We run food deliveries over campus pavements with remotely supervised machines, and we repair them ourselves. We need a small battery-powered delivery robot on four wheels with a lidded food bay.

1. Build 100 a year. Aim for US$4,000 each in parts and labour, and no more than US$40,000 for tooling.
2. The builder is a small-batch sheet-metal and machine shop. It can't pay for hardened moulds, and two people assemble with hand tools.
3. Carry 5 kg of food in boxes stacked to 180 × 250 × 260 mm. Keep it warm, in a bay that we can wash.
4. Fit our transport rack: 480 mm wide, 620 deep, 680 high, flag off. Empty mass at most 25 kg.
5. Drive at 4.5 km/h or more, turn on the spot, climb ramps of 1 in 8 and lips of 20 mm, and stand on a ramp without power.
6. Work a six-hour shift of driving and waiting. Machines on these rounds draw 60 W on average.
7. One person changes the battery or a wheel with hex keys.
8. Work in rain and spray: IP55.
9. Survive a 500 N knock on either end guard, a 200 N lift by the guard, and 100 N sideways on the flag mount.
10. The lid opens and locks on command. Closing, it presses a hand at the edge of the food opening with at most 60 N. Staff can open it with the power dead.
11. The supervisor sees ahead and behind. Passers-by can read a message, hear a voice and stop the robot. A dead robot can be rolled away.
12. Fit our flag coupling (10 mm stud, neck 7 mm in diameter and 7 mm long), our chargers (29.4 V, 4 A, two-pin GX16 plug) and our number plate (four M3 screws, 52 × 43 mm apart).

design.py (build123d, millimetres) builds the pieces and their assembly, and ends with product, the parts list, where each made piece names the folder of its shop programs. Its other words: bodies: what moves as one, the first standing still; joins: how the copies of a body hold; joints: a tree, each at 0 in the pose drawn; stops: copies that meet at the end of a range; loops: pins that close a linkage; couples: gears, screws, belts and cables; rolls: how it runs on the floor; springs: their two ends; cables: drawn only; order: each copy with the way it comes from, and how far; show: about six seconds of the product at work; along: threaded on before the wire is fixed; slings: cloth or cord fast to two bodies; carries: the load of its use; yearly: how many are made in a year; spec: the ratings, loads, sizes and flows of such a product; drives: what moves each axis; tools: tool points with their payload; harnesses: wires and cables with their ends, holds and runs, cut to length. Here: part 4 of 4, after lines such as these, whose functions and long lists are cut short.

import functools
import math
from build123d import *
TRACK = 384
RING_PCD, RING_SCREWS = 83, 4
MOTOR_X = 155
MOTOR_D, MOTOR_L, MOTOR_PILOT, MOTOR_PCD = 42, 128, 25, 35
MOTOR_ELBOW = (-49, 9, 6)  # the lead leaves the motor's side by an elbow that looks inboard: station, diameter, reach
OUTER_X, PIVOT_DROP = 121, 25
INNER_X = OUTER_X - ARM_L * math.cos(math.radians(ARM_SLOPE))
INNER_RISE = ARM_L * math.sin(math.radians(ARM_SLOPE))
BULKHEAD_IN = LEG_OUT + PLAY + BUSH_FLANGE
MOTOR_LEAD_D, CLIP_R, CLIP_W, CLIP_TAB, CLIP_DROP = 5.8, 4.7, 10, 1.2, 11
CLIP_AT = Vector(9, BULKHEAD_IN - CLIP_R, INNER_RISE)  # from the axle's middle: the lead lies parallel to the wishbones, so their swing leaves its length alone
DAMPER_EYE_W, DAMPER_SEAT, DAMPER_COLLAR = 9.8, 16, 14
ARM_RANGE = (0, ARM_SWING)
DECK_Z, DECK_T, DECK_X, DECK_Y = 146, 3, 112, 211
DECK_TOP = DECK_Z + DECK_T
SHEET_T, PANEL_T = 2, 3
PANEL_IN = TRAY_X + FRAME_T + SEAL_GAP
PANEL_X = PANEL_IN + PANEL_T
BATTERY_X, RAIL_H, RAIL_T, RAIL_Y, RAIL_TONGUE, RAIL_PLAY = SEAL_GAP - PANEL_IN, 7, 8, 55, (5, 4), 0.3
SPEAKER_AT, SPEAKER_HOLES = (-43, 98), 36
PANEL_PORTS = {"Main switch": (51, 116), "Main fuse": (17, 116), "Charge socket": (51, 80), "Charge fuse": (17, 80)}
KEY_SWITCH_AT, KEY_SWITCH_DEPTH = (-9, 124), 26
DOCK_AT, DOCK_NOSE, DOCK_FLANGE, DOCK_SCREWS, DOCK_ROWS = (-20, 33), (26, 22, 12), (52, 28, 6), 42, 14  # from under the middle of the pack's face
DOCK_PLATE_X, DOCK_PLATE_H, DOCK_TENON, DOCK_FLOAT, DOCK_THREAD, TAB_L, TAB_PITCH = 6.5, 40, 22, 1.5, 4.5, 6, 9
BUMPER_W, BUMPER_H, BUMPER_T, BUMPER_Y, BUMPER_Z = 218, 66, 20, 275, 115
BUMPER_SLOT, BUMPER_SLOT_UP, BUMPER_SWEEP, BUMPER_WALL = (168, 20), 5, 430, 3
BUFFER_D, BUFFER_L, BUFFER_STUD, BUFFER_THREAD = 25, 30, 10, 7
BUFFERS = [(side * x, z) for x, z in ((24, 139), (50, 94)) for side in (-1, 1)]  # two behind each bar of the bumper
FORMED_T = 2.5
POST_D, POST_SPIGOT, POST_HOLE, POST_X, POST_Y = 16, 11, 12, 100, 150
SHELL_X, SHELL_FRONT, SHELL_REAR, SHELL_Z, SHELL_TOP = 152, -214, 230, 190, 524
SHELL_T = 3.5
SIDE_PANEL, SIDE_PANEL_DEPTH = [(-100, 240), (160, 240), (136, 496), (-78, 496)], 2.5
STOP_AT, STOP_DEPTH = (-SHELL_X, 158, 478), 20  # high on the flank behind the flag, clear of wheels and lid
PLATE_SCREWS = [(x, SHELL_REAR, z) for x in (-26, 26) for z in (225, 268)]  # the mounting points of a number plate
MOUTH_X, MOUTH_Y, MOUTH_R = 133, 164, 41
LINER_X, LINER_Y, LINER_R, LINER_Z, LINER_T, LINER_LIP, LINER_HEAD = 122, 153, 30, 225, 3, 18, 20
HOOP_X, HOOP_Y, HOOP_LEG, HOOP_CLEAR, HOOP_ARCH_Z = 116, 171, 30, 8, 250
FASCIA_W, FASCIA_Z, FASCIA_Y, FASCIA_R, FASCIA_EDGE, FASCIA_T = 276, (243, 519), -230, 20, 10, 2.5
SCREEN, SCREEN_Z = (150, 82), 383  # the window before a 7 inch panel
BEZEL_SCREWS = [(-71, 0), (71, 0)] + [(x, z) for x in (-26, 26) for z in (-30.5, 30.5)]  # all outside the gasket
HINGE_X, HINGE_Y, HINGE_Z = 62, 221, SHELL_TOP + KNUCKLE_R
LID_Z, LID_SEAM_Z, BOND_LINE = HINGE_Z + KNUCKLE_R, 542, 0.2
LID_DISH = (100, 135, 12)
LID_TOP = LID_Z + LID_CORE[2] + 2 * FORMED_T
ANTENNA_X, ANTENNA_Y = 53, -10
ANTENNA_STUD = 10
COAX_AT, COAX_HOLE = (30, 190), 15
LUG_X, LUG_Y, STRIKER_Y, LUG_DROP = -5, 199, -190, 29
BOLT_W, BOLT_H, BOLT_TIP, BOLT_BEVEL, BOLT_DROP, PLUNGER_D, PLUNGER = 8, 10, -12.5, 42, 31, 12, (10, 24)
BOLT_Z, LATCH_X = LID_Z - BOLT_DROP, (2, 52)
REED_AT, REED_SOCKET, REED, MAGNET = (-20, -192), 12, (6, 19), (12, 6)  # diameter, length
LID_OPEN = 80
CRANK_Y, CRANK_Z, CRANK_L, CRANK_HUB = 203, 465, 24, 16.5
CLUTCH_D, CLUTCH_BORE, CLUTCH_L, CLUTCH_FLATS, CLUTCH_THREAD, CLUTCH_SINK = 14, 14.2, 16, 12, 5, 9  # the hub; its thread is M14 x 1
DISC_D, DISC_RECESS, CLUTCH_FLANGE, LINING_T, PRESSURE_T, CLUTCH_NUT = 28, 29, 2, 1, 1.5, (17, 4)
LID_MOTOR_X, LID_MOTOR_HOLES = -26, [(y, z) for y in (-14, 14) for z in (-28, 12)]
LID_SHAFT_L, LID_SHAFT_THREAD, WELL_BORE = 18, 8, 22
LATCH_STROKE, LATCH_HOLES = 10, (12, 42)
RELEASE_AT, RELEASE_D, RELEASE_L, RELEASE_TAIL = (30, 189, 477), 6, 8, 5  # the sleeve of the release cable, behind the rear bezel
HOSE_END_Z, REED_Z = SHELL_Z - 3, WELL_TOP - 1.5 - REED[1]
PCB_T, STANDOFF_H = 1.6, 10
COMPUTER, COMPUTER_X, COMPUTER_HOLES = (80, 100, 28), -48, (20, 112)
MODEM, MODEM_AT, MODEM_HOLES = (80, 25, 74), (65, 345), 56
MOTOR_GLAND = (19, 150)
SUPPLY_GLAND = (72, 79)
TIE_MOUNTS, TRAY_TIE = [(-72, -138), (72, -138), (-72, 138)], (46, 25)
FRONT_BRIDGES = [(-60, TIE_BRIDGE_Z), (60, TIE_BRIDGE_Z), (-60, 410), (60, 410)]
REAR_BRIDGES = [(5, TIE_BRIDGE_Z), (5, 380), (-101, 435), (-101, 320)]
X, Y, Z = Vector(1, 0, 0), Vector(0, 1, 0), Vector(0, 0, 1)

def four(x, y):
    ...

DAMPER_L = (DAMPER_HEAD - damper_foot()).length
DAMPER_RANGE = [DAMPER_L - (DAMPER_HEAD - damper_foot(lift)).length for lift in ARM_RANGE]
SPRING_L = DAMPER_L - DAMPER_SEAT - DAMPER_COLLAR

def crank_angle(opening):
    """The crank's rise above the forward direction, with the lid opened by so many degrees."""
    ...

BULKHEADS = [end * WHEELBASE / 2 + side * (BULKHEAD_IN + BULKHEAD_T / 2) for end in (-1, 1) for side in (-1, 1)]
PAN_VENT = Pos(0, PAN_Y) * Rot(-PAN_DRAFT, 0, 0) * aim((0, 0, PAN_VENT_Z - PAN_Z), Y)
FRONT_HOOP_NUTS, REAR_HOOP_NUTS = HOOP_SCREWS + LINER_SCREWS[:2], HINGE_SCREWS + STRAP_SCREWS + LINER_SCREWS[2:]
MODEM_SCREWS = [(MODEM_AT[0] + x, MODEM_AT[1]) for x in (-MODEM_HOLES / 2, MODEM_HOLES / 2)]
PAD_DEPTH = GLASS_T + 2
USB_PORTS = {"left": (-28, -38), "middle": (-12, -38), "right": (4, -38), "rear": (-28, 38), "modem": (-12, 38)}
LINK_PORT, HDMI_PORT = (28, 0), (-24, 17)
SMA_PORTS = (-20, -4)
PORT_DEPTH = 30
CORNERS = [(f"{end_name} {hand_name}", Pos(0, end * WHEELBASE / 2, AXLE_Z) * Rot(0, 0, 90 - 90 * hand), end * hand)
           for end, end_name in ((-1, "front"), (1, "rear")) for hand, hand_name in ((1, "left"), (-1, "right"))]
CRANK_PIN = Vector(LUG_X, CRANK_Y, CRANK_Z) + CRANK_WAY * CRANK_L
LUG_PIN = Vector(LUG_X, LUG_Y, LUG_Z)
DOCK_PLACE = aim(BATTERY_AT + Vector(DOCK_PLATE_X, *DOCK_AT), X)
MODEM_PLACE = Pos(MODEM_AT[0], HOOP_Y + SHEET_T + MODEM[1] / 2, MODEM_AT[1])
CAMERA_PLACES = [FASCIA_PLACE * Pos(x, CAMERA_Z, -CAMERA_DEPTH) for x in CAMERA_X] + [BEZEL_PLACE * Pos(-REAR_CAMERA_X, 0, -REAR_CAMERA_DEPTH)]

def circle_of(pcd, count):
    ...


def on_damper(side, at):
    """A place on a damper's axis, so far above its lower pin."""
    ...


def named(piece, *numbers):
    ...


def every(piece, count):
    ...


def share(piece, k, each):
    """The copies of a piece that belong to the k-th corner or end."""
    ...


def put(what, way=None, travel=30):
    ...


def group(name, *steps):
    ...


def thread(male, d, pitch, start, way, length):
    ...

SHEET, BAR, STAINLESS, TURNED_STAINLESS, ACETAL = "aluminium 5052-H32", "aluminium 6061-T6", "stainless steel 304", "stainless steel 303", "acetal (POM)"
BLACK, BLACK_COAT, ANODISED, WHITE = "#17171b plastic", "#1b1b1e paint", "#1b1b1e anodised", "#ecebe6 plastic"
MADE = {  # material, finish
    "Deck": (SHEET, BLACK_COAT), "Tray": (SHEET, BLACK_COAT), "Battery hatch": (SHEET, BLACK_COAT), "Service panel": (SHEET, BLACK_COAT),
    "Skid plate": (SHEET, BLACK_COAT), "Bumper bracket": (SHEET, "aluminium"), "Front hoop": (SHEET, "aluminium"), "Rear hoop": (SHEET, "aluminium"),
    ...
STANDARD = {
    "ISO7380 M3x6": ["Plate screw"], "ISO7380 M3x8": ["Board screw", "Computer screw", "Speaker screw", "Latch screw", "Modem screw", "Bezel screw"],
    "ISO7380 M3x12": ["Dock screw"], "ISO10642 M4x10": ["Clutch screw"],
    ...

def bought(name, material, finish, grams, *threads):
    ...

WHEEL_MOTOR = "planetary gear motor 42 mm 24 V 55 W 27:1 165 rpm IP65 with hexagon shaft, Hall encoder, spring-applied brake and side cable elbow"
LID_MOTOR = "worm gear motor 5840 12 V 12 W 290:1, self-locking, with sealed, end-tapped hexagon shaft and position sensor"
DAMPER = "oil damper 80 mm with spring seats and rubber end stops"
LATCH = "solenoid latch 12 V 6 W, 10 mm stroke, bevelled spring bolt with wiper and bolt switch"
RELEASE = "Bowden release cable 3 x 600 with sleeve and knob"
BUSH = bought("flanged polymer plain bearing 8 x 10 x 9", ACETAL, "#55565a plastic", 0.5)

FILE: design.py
SHOULDER_THREAD, PORT_THREAD, STUD_THREAD = thread(True, 6, 1, (0, 0, 0), -Z, 11), thread(True, 16, 1, (0, 0, 0), -Z, 12), thread(True, 12, 1, (0, 0, 0), -Z, ANTENNA_STUD)
PIVOT_SCREW = bought("shoulder screw ISO 7379 8 x 10 M6", STAINLESS, "blackened steel", 11, SHOULDER_THREAD)

UNITS = {
    "Tyre": bought("solid scooter tyre 160 x 48", "rubber NR", "black rubber", 560),
    "Gearmotor": bought(WHEEL_MOTOR, "steel", BLACK_COAT, 800, *[thread(False, 4, 0.7, p.position, -Z, 9) for p in circle_of(MOTOR_PCD, 4)]),
    "Gearmotor shaft": bought(WHEEL_MOTOR, "steel", "steel", 12),
    "Damper body": bought(DAMPER, "aluminium", BLACK_COAT, 22), "Damper rod": bought(DAMPER, STAINLESS, "stainless steel", 14),
    "Spring retainer": bought("slotted conical spring retainer 23 x 6 for a 4 mm damper rod", "PA6", BLACK, 2),
    "Shaft seal": bought("rotary shaft seal 16 x 24 x 4", "rubber NBR", "black rubber", 2),
    "Key": bought("parallel key DIN 6885 B 4 x 4 x 14", STAINLESS, "stainless steel", 1.8),
    "Inner bush": BUSH, "Outer bush": BUSH,
    **dict.fromkeys(("Inner pivot screw", "Outer pivot screw", "Damper top screw", "Damper foot screw", "Link screw"), PIVOT_SCREW),
    "Battery": bought("slide-in lithium-ion battery pack 7S5P 25.2 V 17.5 Ah 441 Wh with 40 A high-side protection board and thermistor", "PC-ABS V0", "#26303d plastic", 2370),
    "Battery dock": bought("floating blind-mate battery connector, four 40 A blades with 6.3 tabs", "PA6", BLACK, 20,
                           *[thread(False, 3, 0.5, (s * DOCK_SCREWS / 2, 0, 0), -Z, DOCK_THREAD) for s in (-1, 1)]),
    "Key switch": bought("key switch 12 mm 32 V 2 A IP65, key trapped when on", "zinc", "chrome", 13, thread(True, 12, 1, (0, 0, 0), -Z, 12)),
    "Bumper buffer": bought("rubber-metal buffer 25 x 30 type B, M6 stud and M6 thread, 95 N/mm", "rubber NR", "black rubber", 28,
                            thread(True, 6, 1, (0, 0, 0), -Z, BUFFER_STUD), thread(False, 6, 1, (0, 0, BUFFER_L), -Z, BUFFER_THREAD)),
    "Lead clip": bought("rubber-lined P-clip DIN 3016 6 x 10, M4", STAINLESS, "black rubber", 3),
    "Deck drain": bought("duckbill drain grommet for an 8 mm hole", "silicone", "black rubber", 0.5),
    "Pan gasket": bought("push-on edge seal for a 2 to 3 mm edge, with a 10 mm sponge bulb on top, joined to a 1130 mm ring", "rubber EPDM", "black rubber", 48),
    "Main switch": bought("rotary battery switch 32 V 30 A IP67", "PA6", "#b02a20 plastic", 24, PORT_THREAD),
    "Main fuse": bought("panel fuse holder 32 V 30 A IP67 with 20 A fuse", "PA6", BLACK, 14, PORT_THREAD),
    "Charge fuse": bought("panel fuse holder 32 V 30 A IP67 with 6.3 A fuse", "PA6", BLACK, 14, PORT_THREAD),
    "Vent": bought("membrane breather M12 x 1.5 IP68", "PA6", BLACK, 2, thread(True, 12, 1.5, (0, 0, 0), -Z, 10)),
    "Stop switch": bought("emergency stop switch 16 mm, short body, 30 mm mushroom, twist release, 32 V 3 A IP65", "PA6", "#b02a20 plastic", 18, PORT_THREAD),
    "Charge socket": bought("charge socket GX16 2-pin 7 A with gasket and sealing cap", "zinc", "chrome", 14, PORT_THREAD),
    "Speaker": bought("waterproof speaker 40 mm 8 ohm 2 W with front gasket", "ABS", BLACK, 35, *[thread(False, 3, 0.5, p, -Z, 7) for p in four(SPEAKER_HOLES / 2, SPEAKER_HOLES / 2)]),
    "Computer": bought("embedded GPU computer 12 V 15 W, conduction cooled", "aluminium", "#3c3f45 paint", 320),
    "Modem": bought("LTE modem with satellite receiver 12 V 4 W", "aluminium", "aluminium", 130,
                    *[thread(False, 3, 0.5, (x - MODEM_AT[0], -MODEM[1] / 2, 0), Y, 8) for x, _ in MODEM_SCREWS]),
    "Display": bought("7 inch HDMI display 1024 x 600 5 V 3 W", "glass", "#9fbdf5 plastic", 240),
    "Front camera": bought("USB board camera 32 x 32 5 V 1 W with 120 degree M12 lens", "FR4", "#101014 plastic", 14),
    "Rear camera": bought("USB board camera 32 x 32 5 V 1 W with sealed 180 degree M12 lens", "FR4", "#101014 plastic", 14),
    "Range sensor": bought("infrared time-of-flight range module 5 V 0.35 W, I2C with stored address", "PC", BLACK, 5),
    "Lid motor": bought(LID_MOTOR, "zinc", "zinc steel", 350, *[thread(False, 4, 0.7, (0, y, z), -X, 8) for y, z in LID_MOTOR_HOLES]),
    "Lid motor shaft": bought(LID_MOTOR, "steel", "steel", 11, thread(False, 4, 0.7, (0, 0, LID_SHAFT_L), -Z, LID_SHAFT_THREAD)),
    "Latch": bought(LATCH, "steel", "zinc steel", 85, *[thread(False, 3, 0.5, (x, -HOOP_Y - SHEET_T - STRIKER_Y, 0), -Y, 8) for x in LATCH_HOLES]),
    "Latch bolt": bought(LATCH, "steel", "steel", 24),
    "Release sleeve": bought(RELEASE, "brass", "brass", 2.5), "Release knob": bought(RELEASE, "PA6", "#b02a20 plastic", 1),
    "Reed switch": bought("barrel reed switch 6 x 19, normally open, with leads", "ABS", BLACK, 2),
    "Lid magnet": bought("neodymium disc magnet 12 x 6 N42", "steel", "chrome", 5),
    "Lid gasket": bought("self-adhesive food-grade V-profile lip seal 9 x 7, 4 N/m, joined to a 1060 mm ring", "silicone", "black rubber", 16),
    "Front drain hose": bought("silicone hose 8 x 11, 294 long", "silicone", "black rubber", 15), "Rear drain hose": bought("silicone hose 8 x 11, 234 long", "silicone", "black rubber", 12),
    "LTE antenna": bought("shark-fin LTE antenna, M12 stud, sealed base", "ASA", BLACK, 85, STUD_THREAD),
    "GNSS antenna": bought("shark-fin satellite antenna, M12 stud, sealed base", "ASA", BLACK, 105, STUD_THREAD),
    "Clutch lining": bought("resin-bonded friction washer 14.2 x 28 x 1, for wet running", "bakelite", "#4a3b2c plastic", 0.8),
    "Disc spring": bought("disc spring DIN 2093 C 28 x 14.2 x 0.8", "stainless spring steel 301", "stainless steel", 2.9),
    "Clutch nut": bought("thin nut M14 x 1, 17 across flats, with locking patch", STAINLESS, "stainless steel", 3, thread(False, CLUTCH_D, 1, (0, 0, 0), Z, CLUTCH_NUT[1])),
    "Liner gasket": bought("push-on edge seal for a 3 to 4 mm edge, mastic-filled, with a 7 mm lip of 10 N/m, joined to a 1120 mm ring", "rubber EPDM", "black rubber", 28),
    "Shell washer": bought("extra large washer ISO 7094 M5", STAINLESS, "stainless steel", 3.6),
    "Tie bar washer": bought("large washer ISO 7093 M4", STAINLESS, "blackened steel", 0.8),
    "Post washer": bought("soft rubber washer 11 x 18 x 4", "rubber EPDM", "black rubber", 0.7),
    "Vent seal": bought("sealing washer 12 x 17 x 1", "rubber EPDM", "black rubber", 0.15),
    "Liner spacer": bought("nylon spacer 4.3 x 10 x 6", "PA6", BLACK, 0.4),
    "Well plug": bought("blanking grommet for a 10 mm hole", "rubber EPDM", "black rubber", 0.6),
    "Coax boot": bought("round bellows 14 x 27 of rubber-coated fabric, 12 to 77 long, with grommet collar and adhesive cuff", "fabric", "black rubber", 3.5),
    "Carrier plug": bought("rubber plug for a 6.5 mm hole", "rubber EPDM", "black rubber", 0.6),
    "Lid plug": bought("food-grade blanking grommet for a 32 mm hole", "silicone", "black rubber", 5),
    "Coax grommet": bought("split rubber grommet 10 x 4", "rubber EPDM", "black rubber", 0.5),
    **dict.fromkeys(("Tie mount", "Tray tie mount"), bought("self-adhesive cable tie mount 19 x 19", "PA6", BLACK, 1))}

pieces = {name: {"folder": name.lower().replace(" ", "_"), "material": material, "finish": finish} for name, (material, finish) in MADE.items()}
pieces["Emitter filter"] = {"folder": "range_filter", "material": "acrylic", "finish": "#e08ad0 plastic"}
pieces["Receiver filter"] = {"folder": "range_filter", "material": "acrylic", "finish": "#221a26 plastic"}
pieces["Hinge pin"]["set"] = True
pieces |= {name: {"bought": size} for size, names in STANDARD.items() for name in names} | UNITS

bodies = {
    "frame": [],
    "lid": ["Lid panel-1", "Lid skin-1", "Lid gasket-1", "Coax grommet-1", "LTE antenna-1", "GNSS antenna-1", "Link screw-2", "Link nut-1", "Left hinge leaf-2", "Right hinge leaf-2",
            "Lid beam-1", "Backing plate-1", "Lid lug-1", "Striker-1", *every("Antenna nut", 2), *every("Lid plug", 2), *every("Lid screw", 4), *every("Lug screw", 4),
            *share("Strap washer", 2, 4), *share("Strap screw", 2, 4), "Lid magnet-1", *every("Lid core", 3)],
    "lid crank": ["Lid motor shaft-1", "Clutch hub-1", *every("Clutch lining", 2), "Pressure plate-1", "Disc spring-1", "Clutch nut-1", "Clutch screw-1",
                  "Lid crank-1", "Link screw-1"],
    "lid link": ["Lid link-1"], "latch bolt": ["Latch bolt-1"], "release knob": ["Release knob-1"]}

top_nuts = every("Hoop nut", len(FRONT_HOOP_NUTS + REAR_HOOP_NUTS))
shell_inserts = every("Bezel insert", len(BEZEL_SCREWS)) + every("Plate insert", len(PLATE_SCREWS))
hoop_nuts = {"Front hoop-1": top_nuts[:len(FRONT_HOOP_NUTS)] + share("Foot nut", 1, 2), "Rear hoop-1": top_nuts[len(FRONT_HOOP_NUTS):] + share("Foot nut", 2, 2)}

# Under "press" the inserts are melted in, and the nuts and standoffs clinched
joins = ([[copy, "Deck-1", "press"] for copy in every("Standoff", 12) + every("Deck nut", 4) + every("Deck drain", 2)]
         + [[copy, "Deck-1", "glue"] for copy in [*every("Tie mount", len(TIE_MOUNTS)), "Tray tie mount-1"]]
         + [[copy, "Tray-1", "press"] for copy in every("Tray nut", 4)] + [[copy, "Tray-1", "glue"] for copy in [*every("Bay frame", 2), "Tray gasket-1"]]
         + [[copy, f"Bay frame-{k}", "press"] for k in (1, 2) for copy in share("Panel insert", k, 4)]
         + [[copy, "Fascia-1", "press"] for copy in every("Fascia insert", 6)] + [[copy, "Shell-1", "press"] for copy in [*shell_inserts, "Coax boot-1", "Liner gasket-1"]]
         + [[copy, "Fascia-1", "glue"] for copy in ["Screen glass-1", "Camera glass-1", "Fascia gasket-1", *every("Emitter filter", 3), *every("Receiver filter", 3), *every("Lamp lens", 7)]]
         + [[copy, "Sensor board-1", "solder"] for copy in every("Range sensor", 3)]
         + [[copy, hoop_copy, "press"] for hoop_copy, nuts in hoop_nuts.items() for copy in nuts]
         + [[f"{end} drain hose-1", copy, "press"] for end, pocket in (("Front", "Striker well-1"), ("Rear", "Crank well-1")) for copy in (pocket, "Shell-1")]
         + [[copy, "Striker well-1", "glue"] for copy in ("Striker well gasket-1", "Reed switch-1", "Latch-1")]
         + [[copy, "Crank well-1", "glue"] for copy in ("Crank well gasket-1", "Lid motor bracket-1", "Release sleeve-1")]
         + [["Well plug-1", "Crank well-1", "press"]] + [["Pan tape-1", copy, "glue"] for copy in ("Deck-1", "Belly pan-1")]
         + [[copy, "Lid motor bracket-1", "press"] for copy in every("Lid bracket nut", 2)]
         + [[copy, "Lid panel-1", "glue"] for copy in ["Lid skin-1", "Lid gasket-1", "Lid beam-1", "Backing plate-1", "Lid magnet-1"]]
         + [[copy, "Lid panel-1", "press"] for copy in ["Coax grommet-1", *every("Lid plug", 2)]]
         + [[copy, half, "glue"] for copy in every("Lid core", 3) for half in ("Lid panel-1", "Lid skin-1")]
         + [["Hinge pin-1", "Left hinge leaf-1", "stake"], ["Hinge pin-2", "Right hinge leaf-1", "stake"]]
         + [["Panel gasket-1", "Battery hatch-1", "glue"], ["Panel gasket-2", "Service panel-1", "glue"], ["Bezel gasket-1", "Rear bezel-1", "glue"],
            ["Battery pad-1", "Battery hatch-1", "glue"], ["Pan gasket-1", "Belly pan-1", "press"], ["Insulating tub-1", "Shell-1", "rests"]])

CRANK_OPEN = crank_angle(LID_OPEN) - crank_angle(0)
joints = [
    {"name": "latch", "type": "slide", "on": "frame", "moves": "latch bolt", "at": [PLUNGER[0], STRIKER_Y, BOLT_Z], "axis": X, "range": [0, LATCH_STROKE]},
    {"name": "release", "type": "slide", "on": "frame", "moves": "release knob", "at": RELEASE_AT, "axis": Y, "range": [0, LATCH_STROKE]},
    {"name": "lid crank", "type": "hinge", "on": "frame", "moves": "lid crank", "at": [LID_MOTOR_X, CRANK_Y, CRANK_Z], "axis": -X, "range": [0, CRANK_OPEN], "after": {"latch": LATCH_STROKE}},
    {"name": "lid", "type": "hinge", "on": "frame", "moves": "lid", "at": [0, HINGE_Y, HINGE_Z], "axis": -X, "range": [0, LID_OPEN], "after": {"latch": LATCH_STROKE}},
    {"name": "lid link", "type": "hinge", "on": "lid crank", "moves": "lid link", "at": CRANK_PIN + X * 5, "axis": X}]  # the screw stays at the head of its slot
loops = [{"between": ["lid link", "lid"], "at": LUG_PIN + X * 5, "axis": X}]
drives = [{"joint": "lid crank", "by": ["Lid motor-1", "Lid motor shaft-1"], "rated": 3, "peak": 4, "speed": 60, "brake": True},  # its worm is the brake
          {"joint": "latch", "by": ["Latch-1", "Latch bolt-1"], "rated": 5, "peak": 12, "speed": 200}]
stops = [{"joint": joint, "at": at, "between": ["Latch bolt-1", "Latch-1"]} for joint in ("latch", "release") for at in (0, LATCH_STROKE)]
# The cable's nipple slides in the plunger, so the solenoid does not have to move the knob
couples = [{"follows": "release", "drive": "latch", "ratio": 1, "cable": True}]
FLANK_X = (MOUTH_X + SHELL_X - SHELL_T - SIDE_PANEL_DEPTH) / 2
cables = [{"d": 3, "finish": "black rubber", "through": [
    ["latch bolt", (PLUNGER[1], STRIKER_Y, BOLT_Z), X], ["frame", (HOOP_X - 6, STRIKER_Y, BOLT_Z), X], ["frame", (FLANK_X, -POST_Y, BOLT_Z), Y],
    ["frame", (FLANK_X, POST_Y - 5, RELEASE_AT[2]), Y], ["frame", (POST_X + 5, HOOP_Y + 7, RELEASE_AT[2]), -X], ["frame", (RELEASE_AT[0] + 21, HOOP_Y - 1, RELEASE_AT[2]), -X],
    ["release knob", Vector(RELEASE_AT) - Y * RELEASE_TAIL, Y]]}]
springs, corner_steps, wheel_steps, bulkhead_bushes = [], [], [], {}

for k, (corner, frame, side) in enumerate(CORNERS, 1):
    def point(*local):
        return (frame * Pos(*local)).position

    out, along = point(X) - frame.position, point(Y) - frame.position
    lower, upper = f"Lower wishbone-{k}", f"Wishbone-{k}"
    inner_bushes, outer_bushes, inner_screws, outer_screws = (share(piece, k, 4) for piece in ("Inner bush", "Outer bush", "Inner pivot screw", "Outer pivot screw"))
    inner_rings, outer_rings = share("Bearing inner ring", k, 2), share("Bearing outer ring", k, 2)
    low_arm, top_arm, carrier, wheel, damper, rod = (f"{corner} {link}" for link in ("lower arm", "upper arm", "carrier", "wheel", "damper", "damper rod"))
    foot, head = (frame * on_damper(side, 0)).position, (frame * on_damper(side, DAMPER_L)).position

    bodies[low_arm] = [lower, *outer_bushes[::2], *inner_screws[::2], f"Damper foot screw-{k}"]
    bodies[top_arm] = [upper, *outer_bushes[1::2], *inner_screws[1::2]]
    bodies[carrier] = [f"{piece}-{k}" for piece in ("Hub carrier", "Carrier plug", "Gearmotor", "Outer spacer", "Bearing cap", "Shaft seal")]
    bodies[carrier] += outer_rings + outer_screws + share("Motor screw", k, 4)
    bodies[wheel] = [f"{piece}-{k}" for piece in ("Axle", "Gearmotor shaft", "Axle set screw", "Inner spacer", "Seal sleeve", "Key", "Rim", "Tyre", "Bead ring", "Hub cap", "Hub screw")]
    bodies[wheel] += inner_rings + share("Ring screw", k, RING_SCREWS)
    bodies[damper], bodies[rod] = [f"Damper body-{k}"], [f"Damper rod-{k}", f"Spring retainer-{k}"]

    for s, pair in ((-1, inner_bushes[:2]), (1, inner_bushes[2:])):
        nearest = 1 + min(range(4), key=lambda n: abs(BULKHEADS[n] - point(0, s * BULKHEAD_IN, 0).Y))
        bulkhead_bushes.setdefault(nearest, []).extend(pair)
        joins += [[copy, f"Bulkhead-{nearest}", "press"] for copy in pair]
    joins += [[copy, arm, "press"] for copy, arm in zip(outer_bushes, (lower, upper) * 2)] + [[ring, f"Axle-{k}", "press"] for ring in inner_rings]
    joins += [[f"Shaft seal-{k}", f"Bearing cap-{k}", "press"], [f"Tyre-{k}", f"Rim-{k}", "press"], [f"Spring retainer-{k}", f"Damper rod-{k}", "snap"],
              [f"Carrier plug-{k}", f"Hub carrier-{k}", "press"], [f"Seal sleeve-{k}", f"Axle-{k}", "glue"]]

    joints += [
        {"name": f"{corner} suspension", "type": "hinge", "on": "frame", "moves": low_arm, "at": point(INNER_X, 0, INNER_RISE - PIVOT_DROP), "axis": -along, "range": ARM_RANGE},
        {"name": top_arm, "type": "hinge", "on": "frame", "moves": top_arm, "at": point(INNER_X, 0, INNER_RISE + PIVOT_DROP), "axis": -along, "range": ARM_RANGE},
        {"name": carrier, "type": "hinge", "on": low_arm, "moves": carrier, "at": point(OUTER_X, 0, -PIVOT_DROP), "axis": along},
        {"name": wheel, "type": "hinge", "on": carrier, "moves": wheel, "at": point(TRACK / 2, 0, 0), "axis": X},
        {"name": damper, "type": "hinge", "on": "frame", "moves": damper, "at": head, "axis": along},
        {"name": rod, "type": "slide", "on": damper, "moves": rod, "at": foot, "axis": (head - foot).normalized(), "range": DAMPER_RANGE}]
    loops += [{"between": [top_arm, carrier], "at": point(OUTER_X, 0, PIVOT_DROP), "axis": along}, {"between": [rod, low_arm], "at": foot, "axis": along}]
    stops += [{"joint": f"{corner} suspension", "at": at, "between": [f"Damper rod-{k}", f"Damper body-{k}"]} for at in ARM_RANGE]
    springs.append({"copy": f"Spring-{k}", "from": [rod, (frame * on_damper(side, DAMPER_SEAT)).position], "to": [damper, (frame * on_damper(side, DAMPER_SEAT + SPRING_L)).position]})
    drives.append({"joint": wheel, "by": [f"Gearmotor-{k}", f"Gearmotor shaft-{k}"], "rated": 3.2, "peak": 7, "speed": 990, "brake": True})

    corner_steps += [
        group(f"{corner} axle", put(f"Axle-{k}"), put([inner_rings[0], outer_rings[0]], out, 45), put([f"Inner spacer-{k}", f"Outer spacer-{k}"], out, 40),
              put([inner_rings[1], outer_rings[1]], out, 35), put(f"Seal sleeve-{k}", out)),
        group(f"{corner} cap", put(f"Bearing cap-{k}"), put(f"Shaft seal-{k}", -out)),
        group(f"{corner} drive", put(f"Hub carrier-{k}"), put(f"@{corner} axle", out, 40), put(f"@{corner} cap", out), put([f"Gearmotor-{k}", f"Gearmotor shaft-{k}"], -out, 70),
              put(share("Motor screw", k, 4), out, 50), put(f"Axle set screw-{k}", along), put([f"Carrier plug-{k}", f"Key-{k}"], along))]
    for name, arm, bushes in ((low_arm, lower, outer_bushes[::2]), (top_arm, upper, outer_bushes[1::2])):
        corner_steps += [group(name, put(arm), put(bushes[0], [along * 12, out * 20]), put(bushes[1], [along * -12, out * 20])), put(f"@{name}", out, 80)]
    corner_steps += [
        put(inner_screws[:2], -along), put(inner_screws[2:], along), put(f"@{corner} drive", out, 130), put(outer_screws[:2], -along), put(outer_screws[2:], along),
        put(f"Lead clip-{k}", [Z * 14, along * 30]), put(f"Clip screw-{k}", -along, 90),
        group(damper, put([f"Damper body-{k}", f"Damper rod-{k}"]), put(f"Spring-{k}", (foot - head).normalized(), 80),
              put(f"Spring retainer-{k}", (head - foot).cross(along).normalized())),
        put(f"@{damper}", along * side), put([f"Damper top screw-{k}", f"Damper foot screw-{k}"], along * side, 40)]
    wheel_steps += [
        group(wheel, put(f"Rim-{k}"), put(f"Tyre-{k}", out, 50), put(f"Bead ring-{k}", out), put(share("Ring screw", k, RING_SCREWS), out)),
        put(f"@{wheel}", out, 60), put(f"Hub cap-{k}", out), put(f"Hub screw-{k}", out)]


def hoop_steps(copy, k, outward):
    """The feet go on loosely; their screws are tightened once the hoop is drawn up to the ceiling."""
    return [put(copy), put(hoop_nuts[copy][:-2], -Z), put(hoop_nuts[copy][-2:], outward), *[put(share(piece, k, 2), -outward) for piece in ("Hoop foot", "Foot washer", "Foot screw")]]


def swung_open(step, moved=None, by=Z * 400):
    return {**step, "aside": dict.fromkeys(moved or bodies["lid"], by)}


order = [
    put("Deck-1"), put(every("Standoff", 12) + every("Deck nut", 4), -Z), put("Pan tape-1", Z), put("Belly pan-1", Z),
    put(every("Post", 6), Z, 45), put(every("Post screw", 6), -Z), put(every("Deck drain", 2), Z, 50),
    *[put(copy, Plane(PAN_VENT).z_dir) for copy in ("Vent seal-2", "Vent-2")], put("Vent nut-2", [Plane(PAN_VENT).z_dir * -15, Z * 50]),
    put(every("Motor gland", 4) + ["Supply gland-1"], Z, 50), put(every("Motor gland nut", 4) + ["Supply gland nut-1"], -Z),
    *[group(f"bulkhead {n}", put(f"Bulkhead-{n}"), put(bushes, Y if n % 2 else -Y)) for n, bushes in bulkhead_bushes.items()],
    *[step for k in (1, 2) for step in (
        group(f"axle frame {k}", put(f"@bulkhead {2 * k - 1}"), put(share("Tie bar", k, 3), Y), put(f"@bulkhead {2 * k}", Y),
              *[put(share(piece, n, 3), way) for n, way in ((2 * k - 1, -Y), (2 * k, Y)) for piece in ("Tie bar washer", "Tie bar screw")]),
        put(f"@axle frame {k}", -Z), put(share("Deck screw", k, 4), Z, 50))],
    *corner_steps,
    *[group(f"bay frame {k}", put(f"Bay frame-{k}"), put(share("Panel insert", k, 4), way)) for k, way in ((1, -X), (2, X))],
    group("dock", put("Dock plate-1"), put("Battery dock-1", -X), put(every("Dock screw", 2), X), put("Battery rail-1", -Y), put("Battery rail-2", Y)),
    group("tray", put("Tray-1"), put(every("Tray nut", 4), -Z, 90), put("@bay frame 1", -X, 70),
          put("@dock", [X * 12, Z * 90]), put("@bay frame 2", X, 70), put("Tray gasket-1", Z)),
    put("Tray tie mount-1", -Z), put("@tray", -Z, 110), put(every("Tray screw", 4), Z, 50), put(every("Skid plate", 2), -Z, 40), put(every("Skid screw", 8), -Z),
    *[step for k, way in ((1, -Y), (2, Y)) for step in (
        put(share("Bumper buffer", k, 4), way), put(f"Bumper bracket-{k}", way), put(f"Bumper-{k}", way), put(share("Bumper screw", k, 4), way, 50))],
    *wheel_steps,
    put(["Main board-1", "Computer-1", *every("Driver board", 2), *every("Tie mount", len(TIE_MOUNTS))], Z, 50), put(every("Board screw", 12) + every("Computer screw", 4), Z, 50),
    group("service panel", put("Service panel-1"), put("Vent seal-1", X), put([f"{name}-1" for name in (*PANEL_PORTS, "Vent", "Key switch")], X, 40),
          put(every("Port nut", len(PANEL_PORTS)) + ["Vent nut-1", "Key switch nut-1"], -X, 40),
          put(["Speaker-1", "Panel gasket-2"], -X, 40), put(every("Speaker screw", 4), X)),
    put("@service panel", X, 45), put(share("Panel screw", 2, 4), X), put("Battery-1", -X, 130),
    group("hatch", put("Battery hatch-1"), put(["Battery pad-1", "Panel gasket-1"], X)), put("@hatch", -X), put(share("Panel screw", 1, 4), -X),
    group("shell", put("Shell-1"), put("Flag socket-1", -X), put("Flag stud-1", Z, 65), put("Flag plate-1", [X * 80, Y * 40, Z * 120]), put(every("Flag screw", 2), [X * 80, Y * 40, Z * 120]),
          put("Stop switch-1", -X), put("Stop nut-1", [X * 80, Y * -40, Z * 120]), put(shell_inserts, Y), put(every("Plate screw", 4), Y)),
    put("Pan gasket-1", Z), put("@shell", Z, 60), put(every("Post washer", 6), Z), put(every("Shell washer", 2), Z), put(named("Shell screw", 1, 2), Z),
    group("sensor board", put("Sensor board-1"), put(every("Range sensor", 3), -Y)),
    group("fascia", put("Fascia-1"), put(every("Fascia insert", 6), Y),
          put(["Screen glass-1", "Camera glass-1", *every("Emitter filter", 3), *every("Receiver filter", 3), *every("Lamp lens", 7)], -Y),
          put(["Display-1", *every("Front camera", 3)], Y), put("@sensor board", Y),
          put(every("Display screw", 4) + every("Sensor board screw", 4) + every("Camera screw", 6), Y), put("Fascia gasket-1", Y)),
    put("@fascia", -Y, 50), put(every("Fascia screw", 6), [Y * 120, Z * 300]),
    group("latch", put("Striker well-1"), put("Reed switch-1", -Z), put("Striker well gasket-1", Z), put(["Latch-1", "Latch bolt-1"], X)),
    group("front hoop", *hoop_steps("Front hoop-1", 1, -Y), put("@latch", -Y, 40), put(every("Latch screw", 2) + share("Well screw", 1, 2), Y)),
    put("@front hoop", [Y * 70, Z * 340]), put(named("Shell screw", 3, 4) + every("Hoop screw", 2), Z),
    group("clutch", put("Clutch hub-1"), *[put(copy, -X) for copy in ("Clutch lining-1", "Lid crank-1", "Clutch lining-2", "Pressure plate-1", "Disc spring-1", "Clutch nut-1")],
          put("Lid link-1", X), put("Link screw-1", X)),
    group("lid motor", put("Lid motor bracket-1"), put(every("Lid bracket nut", 2), Y, 50), put(["Lid motor-1", "Lid motor shaft-1"], -X, 50), put(every("Lid motor screw", 4), X)),
    group("lid drive", put("Crank well-1"), put("@clutch", [X * 1.75, Y * -2, Z * 90]), put("@lid motor", -X), put("Clutch screw-1", X), put("Well plug-1", X),
          put("Crank well gasket-1", Z), put("Release sleeve-1", -Y), put("Release knob-1", Y)),
    group("rear hoop", *hoop_steps("Rear hoop-1", 2, Y), put(["Modem-1", *every("Wall stay", 2)], Y, 50), put("@lid drive", Y, 60),
          put(every("Modem screw", 2) + named("Stay screw", 1, 2) + every("Lid bracket screw", 2) + share("Well screw", 2, 2), -Y)),
    put("@rear hoop", [Y * -90, Z * 340]), put(named("Shell screw", 5, 6), Z), put(named("Stay screw", 3, 4), Y),
    {"put": ["Front drain hose-1", "Rear drain hose-1"], "in_place": "threaded"}, put("Coax boot-1", Z),
    *[group(f"hinge {k}", put(f"{hand} hinge leaf-1"), put(f"{hand} hinge leaf-2", Z), put(f"Hinge pin-{k}", way, 60)) for k, hand, way in ((1, "Left", X), (2, "Right", -X))],
    group("lid skin", put("Lid skin-1"), put(["LTE antenna-1", "GNSS antenna-1"], Z), put(every("Antenna nut", 2), -Z)),
    group("lid", put("Lid panel-1"), put(["Lid beam-1", "Backing plate-1", *every("Lid core", 3)], Z), put("Lid magnet-1", Z), put(["Lid lug-1", "Striker-1"], -Z),
          put(every("Lug screw", 4), -Z), put(["Coax grommet-1", *every("Lid plug", 2)], -Z), put("@lid skin", Z), put("@hinge 1", -Z), put("@hinge 2", -Z),
          swung_open(put(every("Lid screw", 4), -Z), ["Left hinge leaf-1", "Right hinge leaf-1", *every("Hinge pin", 2)], Y * 200),
          put("Lid gasket-1", -Z, 100), put(every("Check strap", 2), -Z), put(share("Strap washer", 2, 4), -Z), put(share("Strap screw", 2, 4), -Z)),
    {**put("@lid", Z, 110), "aside": {"Latch bolt-1": X * LATCH_STROKE}}, swung_open(put(every("Hinge screw", 4), Z)),
    *map(swung_open, (put("Insulating tub-1", Z, 340), put("Liner gasket-1", Z), put(every("Liner spacer", 4), Z), put("Liner-1", Z, 310), put(every("Liner screw", 4), Z))),
    *[swung_open(put(copy, [Z * 40, way * 30]), [*bodies["lid"], "Lid link-1"])  # with the crank run up, lug and link meet 24 mm above the shell
      for copy, way in (("Link screw-2", X), ("Link nut-1", -X))],
    *[swung_open(put(share(piece, 1, 4), Z)) for piece in ("Strap washer", "Strap screw")],
    group("rear bezel", put("Rear bezel-1"), put(["Bezel gasket-1", "Lens seal-1"], -Y), put("Rear camera-1", -Y), put(named("Camera screw", 7, 8), -Y)),
    put("@rear bezel", Y), put(every("Bezel screw", len(BEZEL_SCREWS)), Y)]

# ================================================================ wiring
# Rails:  VBAT 25.2 V from the pack through its dock, 20 A fuse and main switch on AWG12, 15 A rated and 30 A for seconds (Supply)
#         VFRONT, VREAR from relay K1, precharged by K3, a 10 A fuse each on AWG16, 7 A rated and 15 A for seconds (Front power, Rear power)
#         VBRIDGE, a 6.3 A slow fuse for each motor;  VBRAKE, a 500 mA fuse for each brake;  charging 29.4 V 4 A through a 6.3 A fuse (Charge lead)
#         +12V 3 A from U4: computer, cameras, modem and relay coils take 2.1 A;  +5V 1.5 A from U5: display, sensor board, speaker;  +3V3 from U6
#         VLID 12 V 3 A from U10, behind K1 and a 2 A fuse: lid motor and latch take 2 A at most
# Wheel motors (3.3 A, 7.2 A peak), their brakes and encoders: bridges, brake switches and timer inputs of the axle's driver board (<corner> motor)
# Lid motor and its angle sensor: U8 and U1 of the main board (Rear loom);  latch, and the reed switch in series with its bolt switch: its MOSFET and U1 (Front loom)
# Range sensors and lamps: I2C and PWM of the main board (Front loom);  cameras, display and modem: the computer (Vision loom, Rear loom)
# Stop switch (Rear loom): in series with the coils of K1, K2 and K3. K1 cuts wheels, lid and latch; K2 opens each driver board's stop loop (Front CAN, Rear CAN),
#         which takes the supply from its gate drivers and opens its brakes' return, whatever the firmware does and however the motors feed back
# Key switch (Charge link, Supply): VPUSH from the charge port, past main fuse, main switch, relays and firmware, through a 1 A fuse to both driver boards
#         (Front CAN, Rear CAN), where it feeds and switches the four brakes; with a dead pack, a 24 V booster in the charge socket feeds it
# The nets of each plug, from pin 1 on:
CAN_PINS = ("CANH", "CANL", "GND")
LOOP_PINS = ("LOOP_OUT", "LOOP_BACK")
SENSOR_PINS = ("+5V", "GND", "SDA", "SCL", "LAMP")
LINK_PINS = ("+12V", "GND", "TX", "RX", "AUDIO", "GND")
SPEAKER_PINS = ("SPEAKER_P", "SPEAKER_N")
KEY_PIN, PUSH_PIN = "PUSH_KEY", "VPUSH"  # the last pin of the speaker's plug, and of each CAN plug
STOP_PINS = ("STOP_FEED", "STOP")

LID_PINS = ("LID_A", "LID_B", "+3V3", "LID_ANGLE", "GND")
LATCH_PINS = ("VLID", "LATCH", "LID_SHUT", "GND")


def motor_pins(n):
    return f"MOTOR_A{n}", f"VBRAKE{n}", f"BRAKE{n}", f"MOTOR_B{n}", f"ENC_SUPPLY{n}", f"ENC_A{n}", f"ENC_B{n}", "GND"


def socket(board, ref):
    return {"board": board, "ref": ref}


def port(on, by, at, out, row=None, **more):
    return {"on": on, "by": by, "at": Vector(at), "out": out, **({"row": row} if row else {}), **more}


def tabs(name, *sides):
    """Spades on one or both tabs of a part in the service panel."""
    y, z = PANEL_PORTS[name]
    return port(f"{name}-1", "spade 6.3", (PANEL_X - PORT_DEPTH, y + TAB_PITCH / 2 * sum(sides), z), -X, Y, pitch=TAB_PITCH)


def dock_tabs(row):
    return port("Battery dock-1", "spade 6.3", (DOCK_PLACE * Pos(0, row * DOCK_ROWS / 2, RAIL_T + TAB_L)).position, X, Y, pitch=TAB_PITCH)


def key_tab(side):
    return port("Key switch-1", "solder", Vector(PANEL_X - KEY_SWITCH_DEPTH, *KEY_SWITCH_AT) + Z * 3 * side, -X)


def pin_to_pin(a, b, nets, *kinds):
    """Wires between like pins; a kind is (size and colour, amps)."""
    return [[net, f"{a}.{pin}", f"{b}.{pin}", *kind] for pin, (net, kind) in enumerate(zip(nets, kinds), 1)]


def signals(*colours):
    return [(f"AWG26 silicone {colour}", 0.1) for colour in colours]


def pair(size, amps):
    return [(f"{size} red", amps), (f"{size} black", amps)]


def hoop_tie(end, bridge, bundle):
    return {"tie": "Front hoop-1" if end < 0 else "Rear hoop-1", "at": (bridge[0], end * (HOOP_Y + SHEET_T + bundle / 2 + 0.2), bridge[1]), "along": Z}


def deck_tie(n, bundle):
    return {"tie": f"Tie mount-{n}", "at": (*TIE_MOUNTS[n - 1], DECK_TOP + 5.2 + bundle / 2), "along": Y}


def computer_port(name):
    return port("Computer-1", "JST PH 4", COMPUTER_TOP + Vector(USB_PORTS[name]), Z, X, keyed="numbered sleeve")


def camera_port(copy, k):
    return port(copy, "JST PH 4", (CAMERA_PLACES[k] * Pos(0, -16, -PCB_T - 3)).position, -Z, X)


def usb(a, b):
    return {"kind": "USB cable", "d": 3, "from": a, "to": b, "amps": 0.3}


MAIN, COMPUTER_TOP = "Main board-1", Vector(COMPUTER_X, 0, DECK_TOP + COMPUTER[2])
DISPLAY_PORT = Vector(0, FASCIA_Y + PAD_DEPTH + 14, SCREEN_Z - 3)
MODEM_FOOT = MODEM_PLACE.position - Z * MODEM[2] / 2
HEAVY = "AWG12 silicone"

harnesses = [  # every lead to the service panel has a loop, so that the panel comes out past the tyres with its wires on
    {"name": "Supply", "after": "Board screw-1",
     "ends": {"pack": dock_tabs(1), "fuse": tabs("Main fuse", -1), "switch": tabs("Main switch", 1), "key": key_tab(1),
              "speaker": port("Speaker-1", "solder", (PANEL_IN - 20, *SPEAKER_AT), -X, Z, pitch=6),
              "inlet": socket(MAIN, "J1") | {"fitted_in_place": True}, "sound": socket(MAIN, "J7") | {"fitted_in_place": True}},
     "holds": {"gland": {"by": "Supply gland-1", "at": (*SUPPLY_GLAND, DECK_TOP + 9), "along": Z}, "tie": {"tie": "Tray tie mount-1", "at": (*TRAY_TIE, DECK_Z - 8.4), "along": Y}},
     "runs": [["pack", 140, (72, -30, 112), (58, -44, 124), (42, -32, 126), (38, -8, 122), (44, 10, 116), "fuse"],
              ["pack", 80, (70, -12, 114), (56, 2, 132), "tie", 100, (50, 66, 120), (66, 78, 120), "gland"],
              ["speaker", 185, (66, -60, 100), (62, -80, 122), (52, -56, 138), (46, -20, 138), "tie"], ["key", 180, (62, -14, 134), (76, -44, 136), (58, -52, 140), (44, -16, 140), "tie"],
              ["switch", 150, (42, 66, 104), (46, 78, 78), (70, 80, 90), "gland"], ["gland", 85, (77, 62, 202), "inlet"], ["gland", 60, (73, 66, 190), "sound"]],
     "wires": [["PACK", "pack.1", "fuse.1", f"{HEAVY} red", 15], ["GND", "pack.2", "inlet.1", f"{HEAVY} black", 15], ["VBAT", "switch.1", "inlet.2", f"{HEAVY} red", 15],
               *pin_to_pin("speaker", "sound", SPEAKER_PINS, *pair("AWG24", 0.4)), [KEY_PIN, "key.1", "sound.3", "AWG20 silicone orange", 0.8]]},
    {"name": "Switch link", "after": "Speaker screw-1", "ends": {"fuse": tabs("Main fuse", 1), "switch": tabs("Main switch", -1)},
     "runs": [["fuse", 44, (50, 34, 116), "switch"]], "wires": [["FUSED", "fuse.1", "switch.1", f"{HEAVY} red", 15]]},
    {"name": "Charge lead", "after": "Board screw-1", "ends": {"pack": dock_tabs(-1), "socket": tabs("Charge socket", 1), "fuse": tabs("Charge fuse", -1)},
     "runs": [["pack", 165, (71, -20, 78), (56, -22, 64), (34, 0, 64), (38, 36, 68), (48, 48, 76), "socket"], ["pack", 145, (72, -34, 84), (58, -46, 72), (40, -30, 72), (42, 2, 76), "fuse"]],
     "wires": [["GND", "pack.2", "socket.1", "AWG18 silicone black", 4], ["CHARGE_P", "pack.1", "fuse.1", "AWG18 silicone red", 4]]},
    {"name": "Charge link", "after": "Speaker screw-1", "ends": {"fuse": tabs("Charge fuse", 1), "socket": tabs("Charge socket", -1), "key": key_tab(-1)},
     "runs": [["fuse", 40, (53, 34, 80), "socket"], ["fuse", 90, (50, 12, 94), (60, -2, 112), "key"]],
     "wires": [["CHARGER", "fuse.1", "socket.1", "AWG18 silicone red", 4], ["CHARGER", "fuse.1", "key.1", "AWG20 silicone red", 0.8]]},
    {"name": "Computer link", "after": "Computer screw-1",
     "ends": {"main": socket(MAIN, "J6"), "computer": port("Computer-1", "Micro-Fit 2x3", COMPUTER_TOP + Vector(LINK_PORT), Z, Y)},
     "runs": [["main", 60, (-4, -3, 198), "computer"]],
     "wires": pin_to_pin("main", "computer", LINK_PINS, *pair("AWG20 silicone", 1.6), *signals("green", "blue", "white", "grey"))},
    {"name": "Vision loom", "after": "Hoop screw-1",
     "ends": {**{f"camera{k}": camera_port(f"Front camera-{k}", k - 1) for k in (1, 2, 3)}, **{name: computer_port(name) for name in ("left", "middle", "right")},
              "display": port("Display-1", "HDMI", DISPLAY_PORT - X * 40, -Z, X),
              "video": port("Computer-1", "HDMI", (COMPUTER_X + HDMI_PORT[0], -COMPUTER[1] / 2, DECK_TOP + HDMI_PORT[1]), -Y, X)},
     "holds": {"high": hoop_tie(-1, FRONT_BRIDGES[2], 6.2), "low": hoop_tie(-1, FRONT_BRIDGES[0], 8), "deck": deck_tie(1, 8)},
     "runs": [["camera1", 80, "high", 150, "low", 130, (-66, -166, 195), "deck", 61, "video"], ["camera2", 105, "high"], ["camera3", 150, (0, -183, 445), "high"],
              ["display", 105, "low"], ["deck", 130, (-76, -62, 198), "left"], ["deck", 130, (-62, -62, 198), "middle"], ["deck", 130, (-50, -60, 198), "right"]],
     "cables": [usb("camera1", "left"), usb("camera2", "middle"), usb("camera3", "right"), {"kind": "HDMI cable", "d": 4, "from": "video", "to": "display", "amps": 0.1}]},
    {"name": "Front loom", "after": "Hoop screw-1",
     "ends": {"latch": port("Latch-1", "JST XH 4", (43, STRIKER_Y, BOLT_Z - 9), -Z, X), "reed": port("Reed switch-1", "lead", (*REED_AT, REED_Z), -Z, X, pitch=1.6),
              "display": port("Display-1", "JST XH 2", DISPLAY_PORT + X * 40, -Z, X),
              "sensors": socket("Sensor board-1", "J1"), "J10": socket(MAIN, "J10"), "J11": socket(MAIN, "J11"), "J12": socket(MAIN, "J12")},
     "holds": {"high": hoop_tie(-1, FRONT_BRIDGES[3], 3), "low": hoop_tie(-1, FRONT_BRIDGES[1], 5.2), "deck": deck_tie(2, 5.2)},
     "runs": [["latch", 92, "high", 150, "low"], ["reed", 142, (-5, -180, 462), "high"],
              {"via": ["low", 130, (66, -167, 195), "deck"], "cover": "braid"}, ["display", 130, "low"], ["sensors", 50, "low"],
              ["deck", 105, (80, -68, 182), "J10"], ["deck", 95, (71, -74, 176), "J11"], ["deck", 110, (66, -68, 186), "J12"]],
     "wires": (pin_to_pin("J10", "latch", LATCH_PINS, *pair("AWG24", 0.5))
               + [[*wire, *kind] for wire, kind in zip((("LID_SHUT", "J10.3", "reed.1"), ("LID_NEAR", "reed.2", "latch.3"), ("GND", "J10.4", "latch.4")), signals("violet", "brown", "grey"))]
               + pin_to_pin("J12", "display", ("+5V", "GND"), *pair("AWG24", 0.6))
               + pin_to_pin("J11", "sensors", SENSOR_PINS, *pair("AWG24", 0.4), *signals("blue", "yellow", "white")))},
    {"name": "Rear loom", "after": "Stay screw-3",
     "ends": {"camera": camera_port("Rear camera-1", 3), "lid": port("Lid motor-1", "JST XH 5", (LID_MOTOR_X - 17, CRANK_Y, CRANK_Z - 110), -Z, X),
              "data": port("Modem-1", "JST PH 4", MODEM_FOOT - X * 20, -Z, X), "power": port("Modem-1", "JST XH 3", MODEM_FOOT + X * 20, -Z, X),
              "rear": computer_port("rear"), "modem": computer_port("modem"), "J8": socket(MAIN, "J8"), "J9": socket(MAIN, "J9"),
              "stop": port("Stop switch-1", "solder", Vector(STOP_AT) + X * STOP_DEPTH, X, Z, pitch=6), "J13": socket(MAIN, "J13")},
     "holds": {"high": hoop_tie(1, REAR_BRIDGES[1], 3), "low": hoop_tie(1, REAR_BRIDGES[0], 7.2), "deck": deck_tie(3, 7.2),
               "flank": hoop_tie(1, REAR_BRIDGES[2], 2.6), "leg": hoop_tie(1, REAR_BRIDGES[3], 2.6)},
     "runs": [["camera", 105, (24, 212, 405), "high", 120, "low"], {"via": ["low", 150, (-25, 167, 200), (-62, 166, 166), "deck"], "cover": "braid"},
              ["lid", 110, "low"], ["data", 65, "low"], ["power", 105, "low"], ["deck", 130, (-76, 62, 198), "rear"], ["deck", 130, (-62, 62, 198), "modem"],
              ["deck", 150, (-55, 100, 180), (0, 56, 188), "J8"], ["deck", 150, (-55, 106, 182), (12, 68, 190), "J9"], ["deck", 150, (-52, 112, 176), (24, 70, 182), "J13"],
              ["stop", 72, (-120, 174, 472), "flank", 118, "leg", 140, (-48, 180, 292), "low"]],
     "wires": pin_to_pin("J8", "lid", LID_PINS, *pair("AWG22", 1), *signals("orange", "green", "grey")) + pin_to_pin("J9", "power", ("+12V", "GND"), *pair("AWG24", 0.4))
     + pin_to_pin("J13", "stop", STOP_PINS, ("AWG24 yellow", 0.1), ("AWG24 orange", 0.1)),
     "cables": [usb("camera", "rear"), usb("data", "modem")]},
    {"name": "Antenna leads", "after": "Coax grommet-1",  # both plugs are screwed on from the empty bay, before tub and liner go in
     "ends": {**{name: port(f"{name} antenna-1", "lead", (x, ANTENNA_Y, LID_TOP - ANTENNA_STUD), -Z) for name, x in (("LTE", -ANTENNA_X), ("GNSS", ANTENNA_X))},
              **{name: port("Modem-1", "SMA", MODEM_FOOT + Vector(x, 0, MODEM[2] + 6), Z, after="Hinge screw-1", keyed="coloured sleeve") for name, x in zip(("cell", "sat"), SMA_PORTS)}},
     "holds": {"tape": {"by": "tape", "on": "Lid panel-1", "at": (COAX_AT[0], 55, LID_Z - LID_DISH[2] + FORMED_T + 1.7), "along": Y},
               "grommet": {"by": "Coax grommet-1", "at": (*COAX_AT, LID_Z + 1), "along": Z}},
     "runs": [["LTE", 138, (-44, -2, 534), (-15, 4, 538), (24, 18, 534), "tape", 148, (39, 174, 548), "grommet", 190, (84, 196, 462), "cell"],
              ["GNSS", 86, (62, -2, 531), (58, 22, 531), "tape"], ["grommet", 190, (98, 198, 460), "sat"]],
     "cables": [{"kind": "coax RG178", "d": 1.8, "from": a, "to": b} for a, b in (("LTE", "cell"), ("GNSS", "sat"))]}]

for k, (name, power, can, lengths) in enumerate((("Front", "J2", "J4", (120, 75)), ("Rear", "J3", "J5", (55, 65))), 1):
    harnesses += [
        {"name": f"{name} power", "after": "Board screw-1",
         "ends": {"main": socket(MAIN, power) | {"keyed": "male plug"}, "driver": socket(f"Driver board-{k}", "J1") | {"keyed": "female plug"}},
         "runs": [["main", lengths[0], "driver"]], "wires": pin_to_pin("main", "driver", ("GND", f"V{name.upper()}>VDRIVE"), *pair("AWG16 silicone", 7)[::-1])},
        {"name": f"{name} CAN", "after": "Board screw-1", "ends": {"main": socket(MAIN, can) | {"keyed": "label"}, "driver": socket(f"Driver board-{k}", "J2") | {"keyed": "label"}},
         "runs": [{"via": ["main", lengths[1], "driver"], "cover": "twisted"}],
         "wires": pin_to_pin("main", "driver", [*CAN_PINS, *[f"{net}{k}>{net}" for net in LOOP_PINS], PUSH_PIN],
                             *signals("yellow", "green", "black", "orange", "white"), ("AWG26 silicone red", 0.4))}]

for k, (corner, frame, _) in enumerate(CORNERS, 1):  # each lead flexes only in its long, straight span from elbow to clip; the bend up to the far gland lies still
    outlet, clip = (frame * Pos(MOTOR_X + MOTOR_ELBOW[0] - MOTOR_ELBOW[2], CLIP_AT.Y)).position, (frame * Pos(CLIP_AT)).position
    hand, end = math.copysign(1, outlet.X), math.copysign(1, outlet.Y)
    gland, channel = Vector(-hand * MOTOR_GLAND[0], end * MOTOR_GLAND[1], DECK_TOP + 7), 1 if hand == end else 2
    cores = [(colour, *((0.75, 3.3) if colour in ("red", "black") else (0.14, 0.2))) for colour in ("red", "brown", "blue", "black", "orange", "yellow", "white", "grey")]
    harnesses.append({  # the gland seals on the round jacket, which is stripped only inside the body
        "name": f"{corner} motor", "after": "Board screw-1",
        "ends": {"motor": port(f"Gearmotor-{k}", "lead", outlet, X * -hand), "strip": {"by": "strip", "at": gland + Z * 18, "along": Z},
                 "driver": socket(f"Driver board-{1 if end < 0 else 2}", f"J{channel + 2}") | {"fitted_in_place": True, "amps": 8.5}},
        "holds": {"gland": {"by": f"Motor gland-{1 + 2 * (hand < 0) + (end > 0)}", "at": gland, "along": Z}, "clip": {"by": f"Lead clip-{k}", "at": clip, "along": X}},
        "runs": [["motor", 92, "clip", 100 if hand == end else 88, "gland", 18, "strip"], ["strip", 52, "driver"]],
        "cables": [{"kind": "8x0.14 PUR robot cable", "d": MOTOR_LEAD_D, "from": "motor", "to": "strip",
                    "cores": [[net, str(pin), str(pin), f"{colour} {mm2} mm2", amps] for pin, (net, (colour, mm2, amps)) in enumerate(zip(motor_pins(channel), cores), 1)]}],
        "wires": pin_to_pin("strip", "driver", motor_pins(channel), *[(f"{mm2} mm2 {colour}", amps) for colour, mm2, amps in cores])})

product = {
    "name": "Sidewalk food delivery robot",
    "yearly": 100,
    "pieces": pieces, "bodies": bodies, "joins": joins, "joints": joints, "loops": loops, "stops": stops, "springs": springs, "drives": drives, "order": order,
    "couples": couples, "cables": cables, "harnesses": harnesses, "slings": [[copy, "frame", "lid"] for copy in [*every("Check strap", 2), "Coax boot-1"]],
    "rolls": {"along": [0, -1, 0], "wheels": [[f"{corner} wheel", f"Tyre-{k}"] for k, (corner, _, _) in enumerate(CORNERS, 1)]},
    "tools": [{"on": "Liner-1", "at": [0, 0, LINER_Z + LINER_T], "payload_kg": 5}],
    "carries": [{"on": ["Liner-1"], "newtons": 50}],
    "show": [{"light": True, "seconds": 0.2}, {"move": {"roll": 250}, "seconds": 0.8},
             *[{"move": {"roll": at + 60 * k, f"{end} left suspension": lift}, "seconds": 0.3}
               for end, at in (("front", 310), ("rear", 440)) for k, lift in enumerate(ARM_RANGE[::-1])],
             {"move": {"latch": LATCH_STROKE}, "seconds": 0.2}, {"move": {"lid crank": CRANK_OPEN}, "seconds": 2}, {"move": {"lid crank": 0}, "seconds": 2},
             {"move": {"latch": 0}, "seconds": 0.2}],
    "spec": {"size": [432, 550, 600], "grams": 20000, "volts": 25.2, "watts": 60, "run_hours": 6, "ip": 55,  # grams: an estimate; watts: the mean over a shift, of 397 usable Wh
             "loads": [*[{"on": "Bumper-1", "newtons": 500, "way": Y, "at": [x, x**2 / (2 * BUMPER_SWEEP) - BUMPER_Y, z]}  # a knock on either bar, or near an end
                         for x, z in ((0, BUFFERS[0][1]), (0, BUFFERS[2][1]), (95, BUMPER_Z))],
                       {"on": "Bumper-2", "newtons": 200, "way": Z, "at": [0, BUMPER_Y - 10, BUMPER_Z - BUMPER_H / 2]},  # lifted by hand
                       {"on": "Flag stud-1", "newtons": 100, "way": Y}]},
}
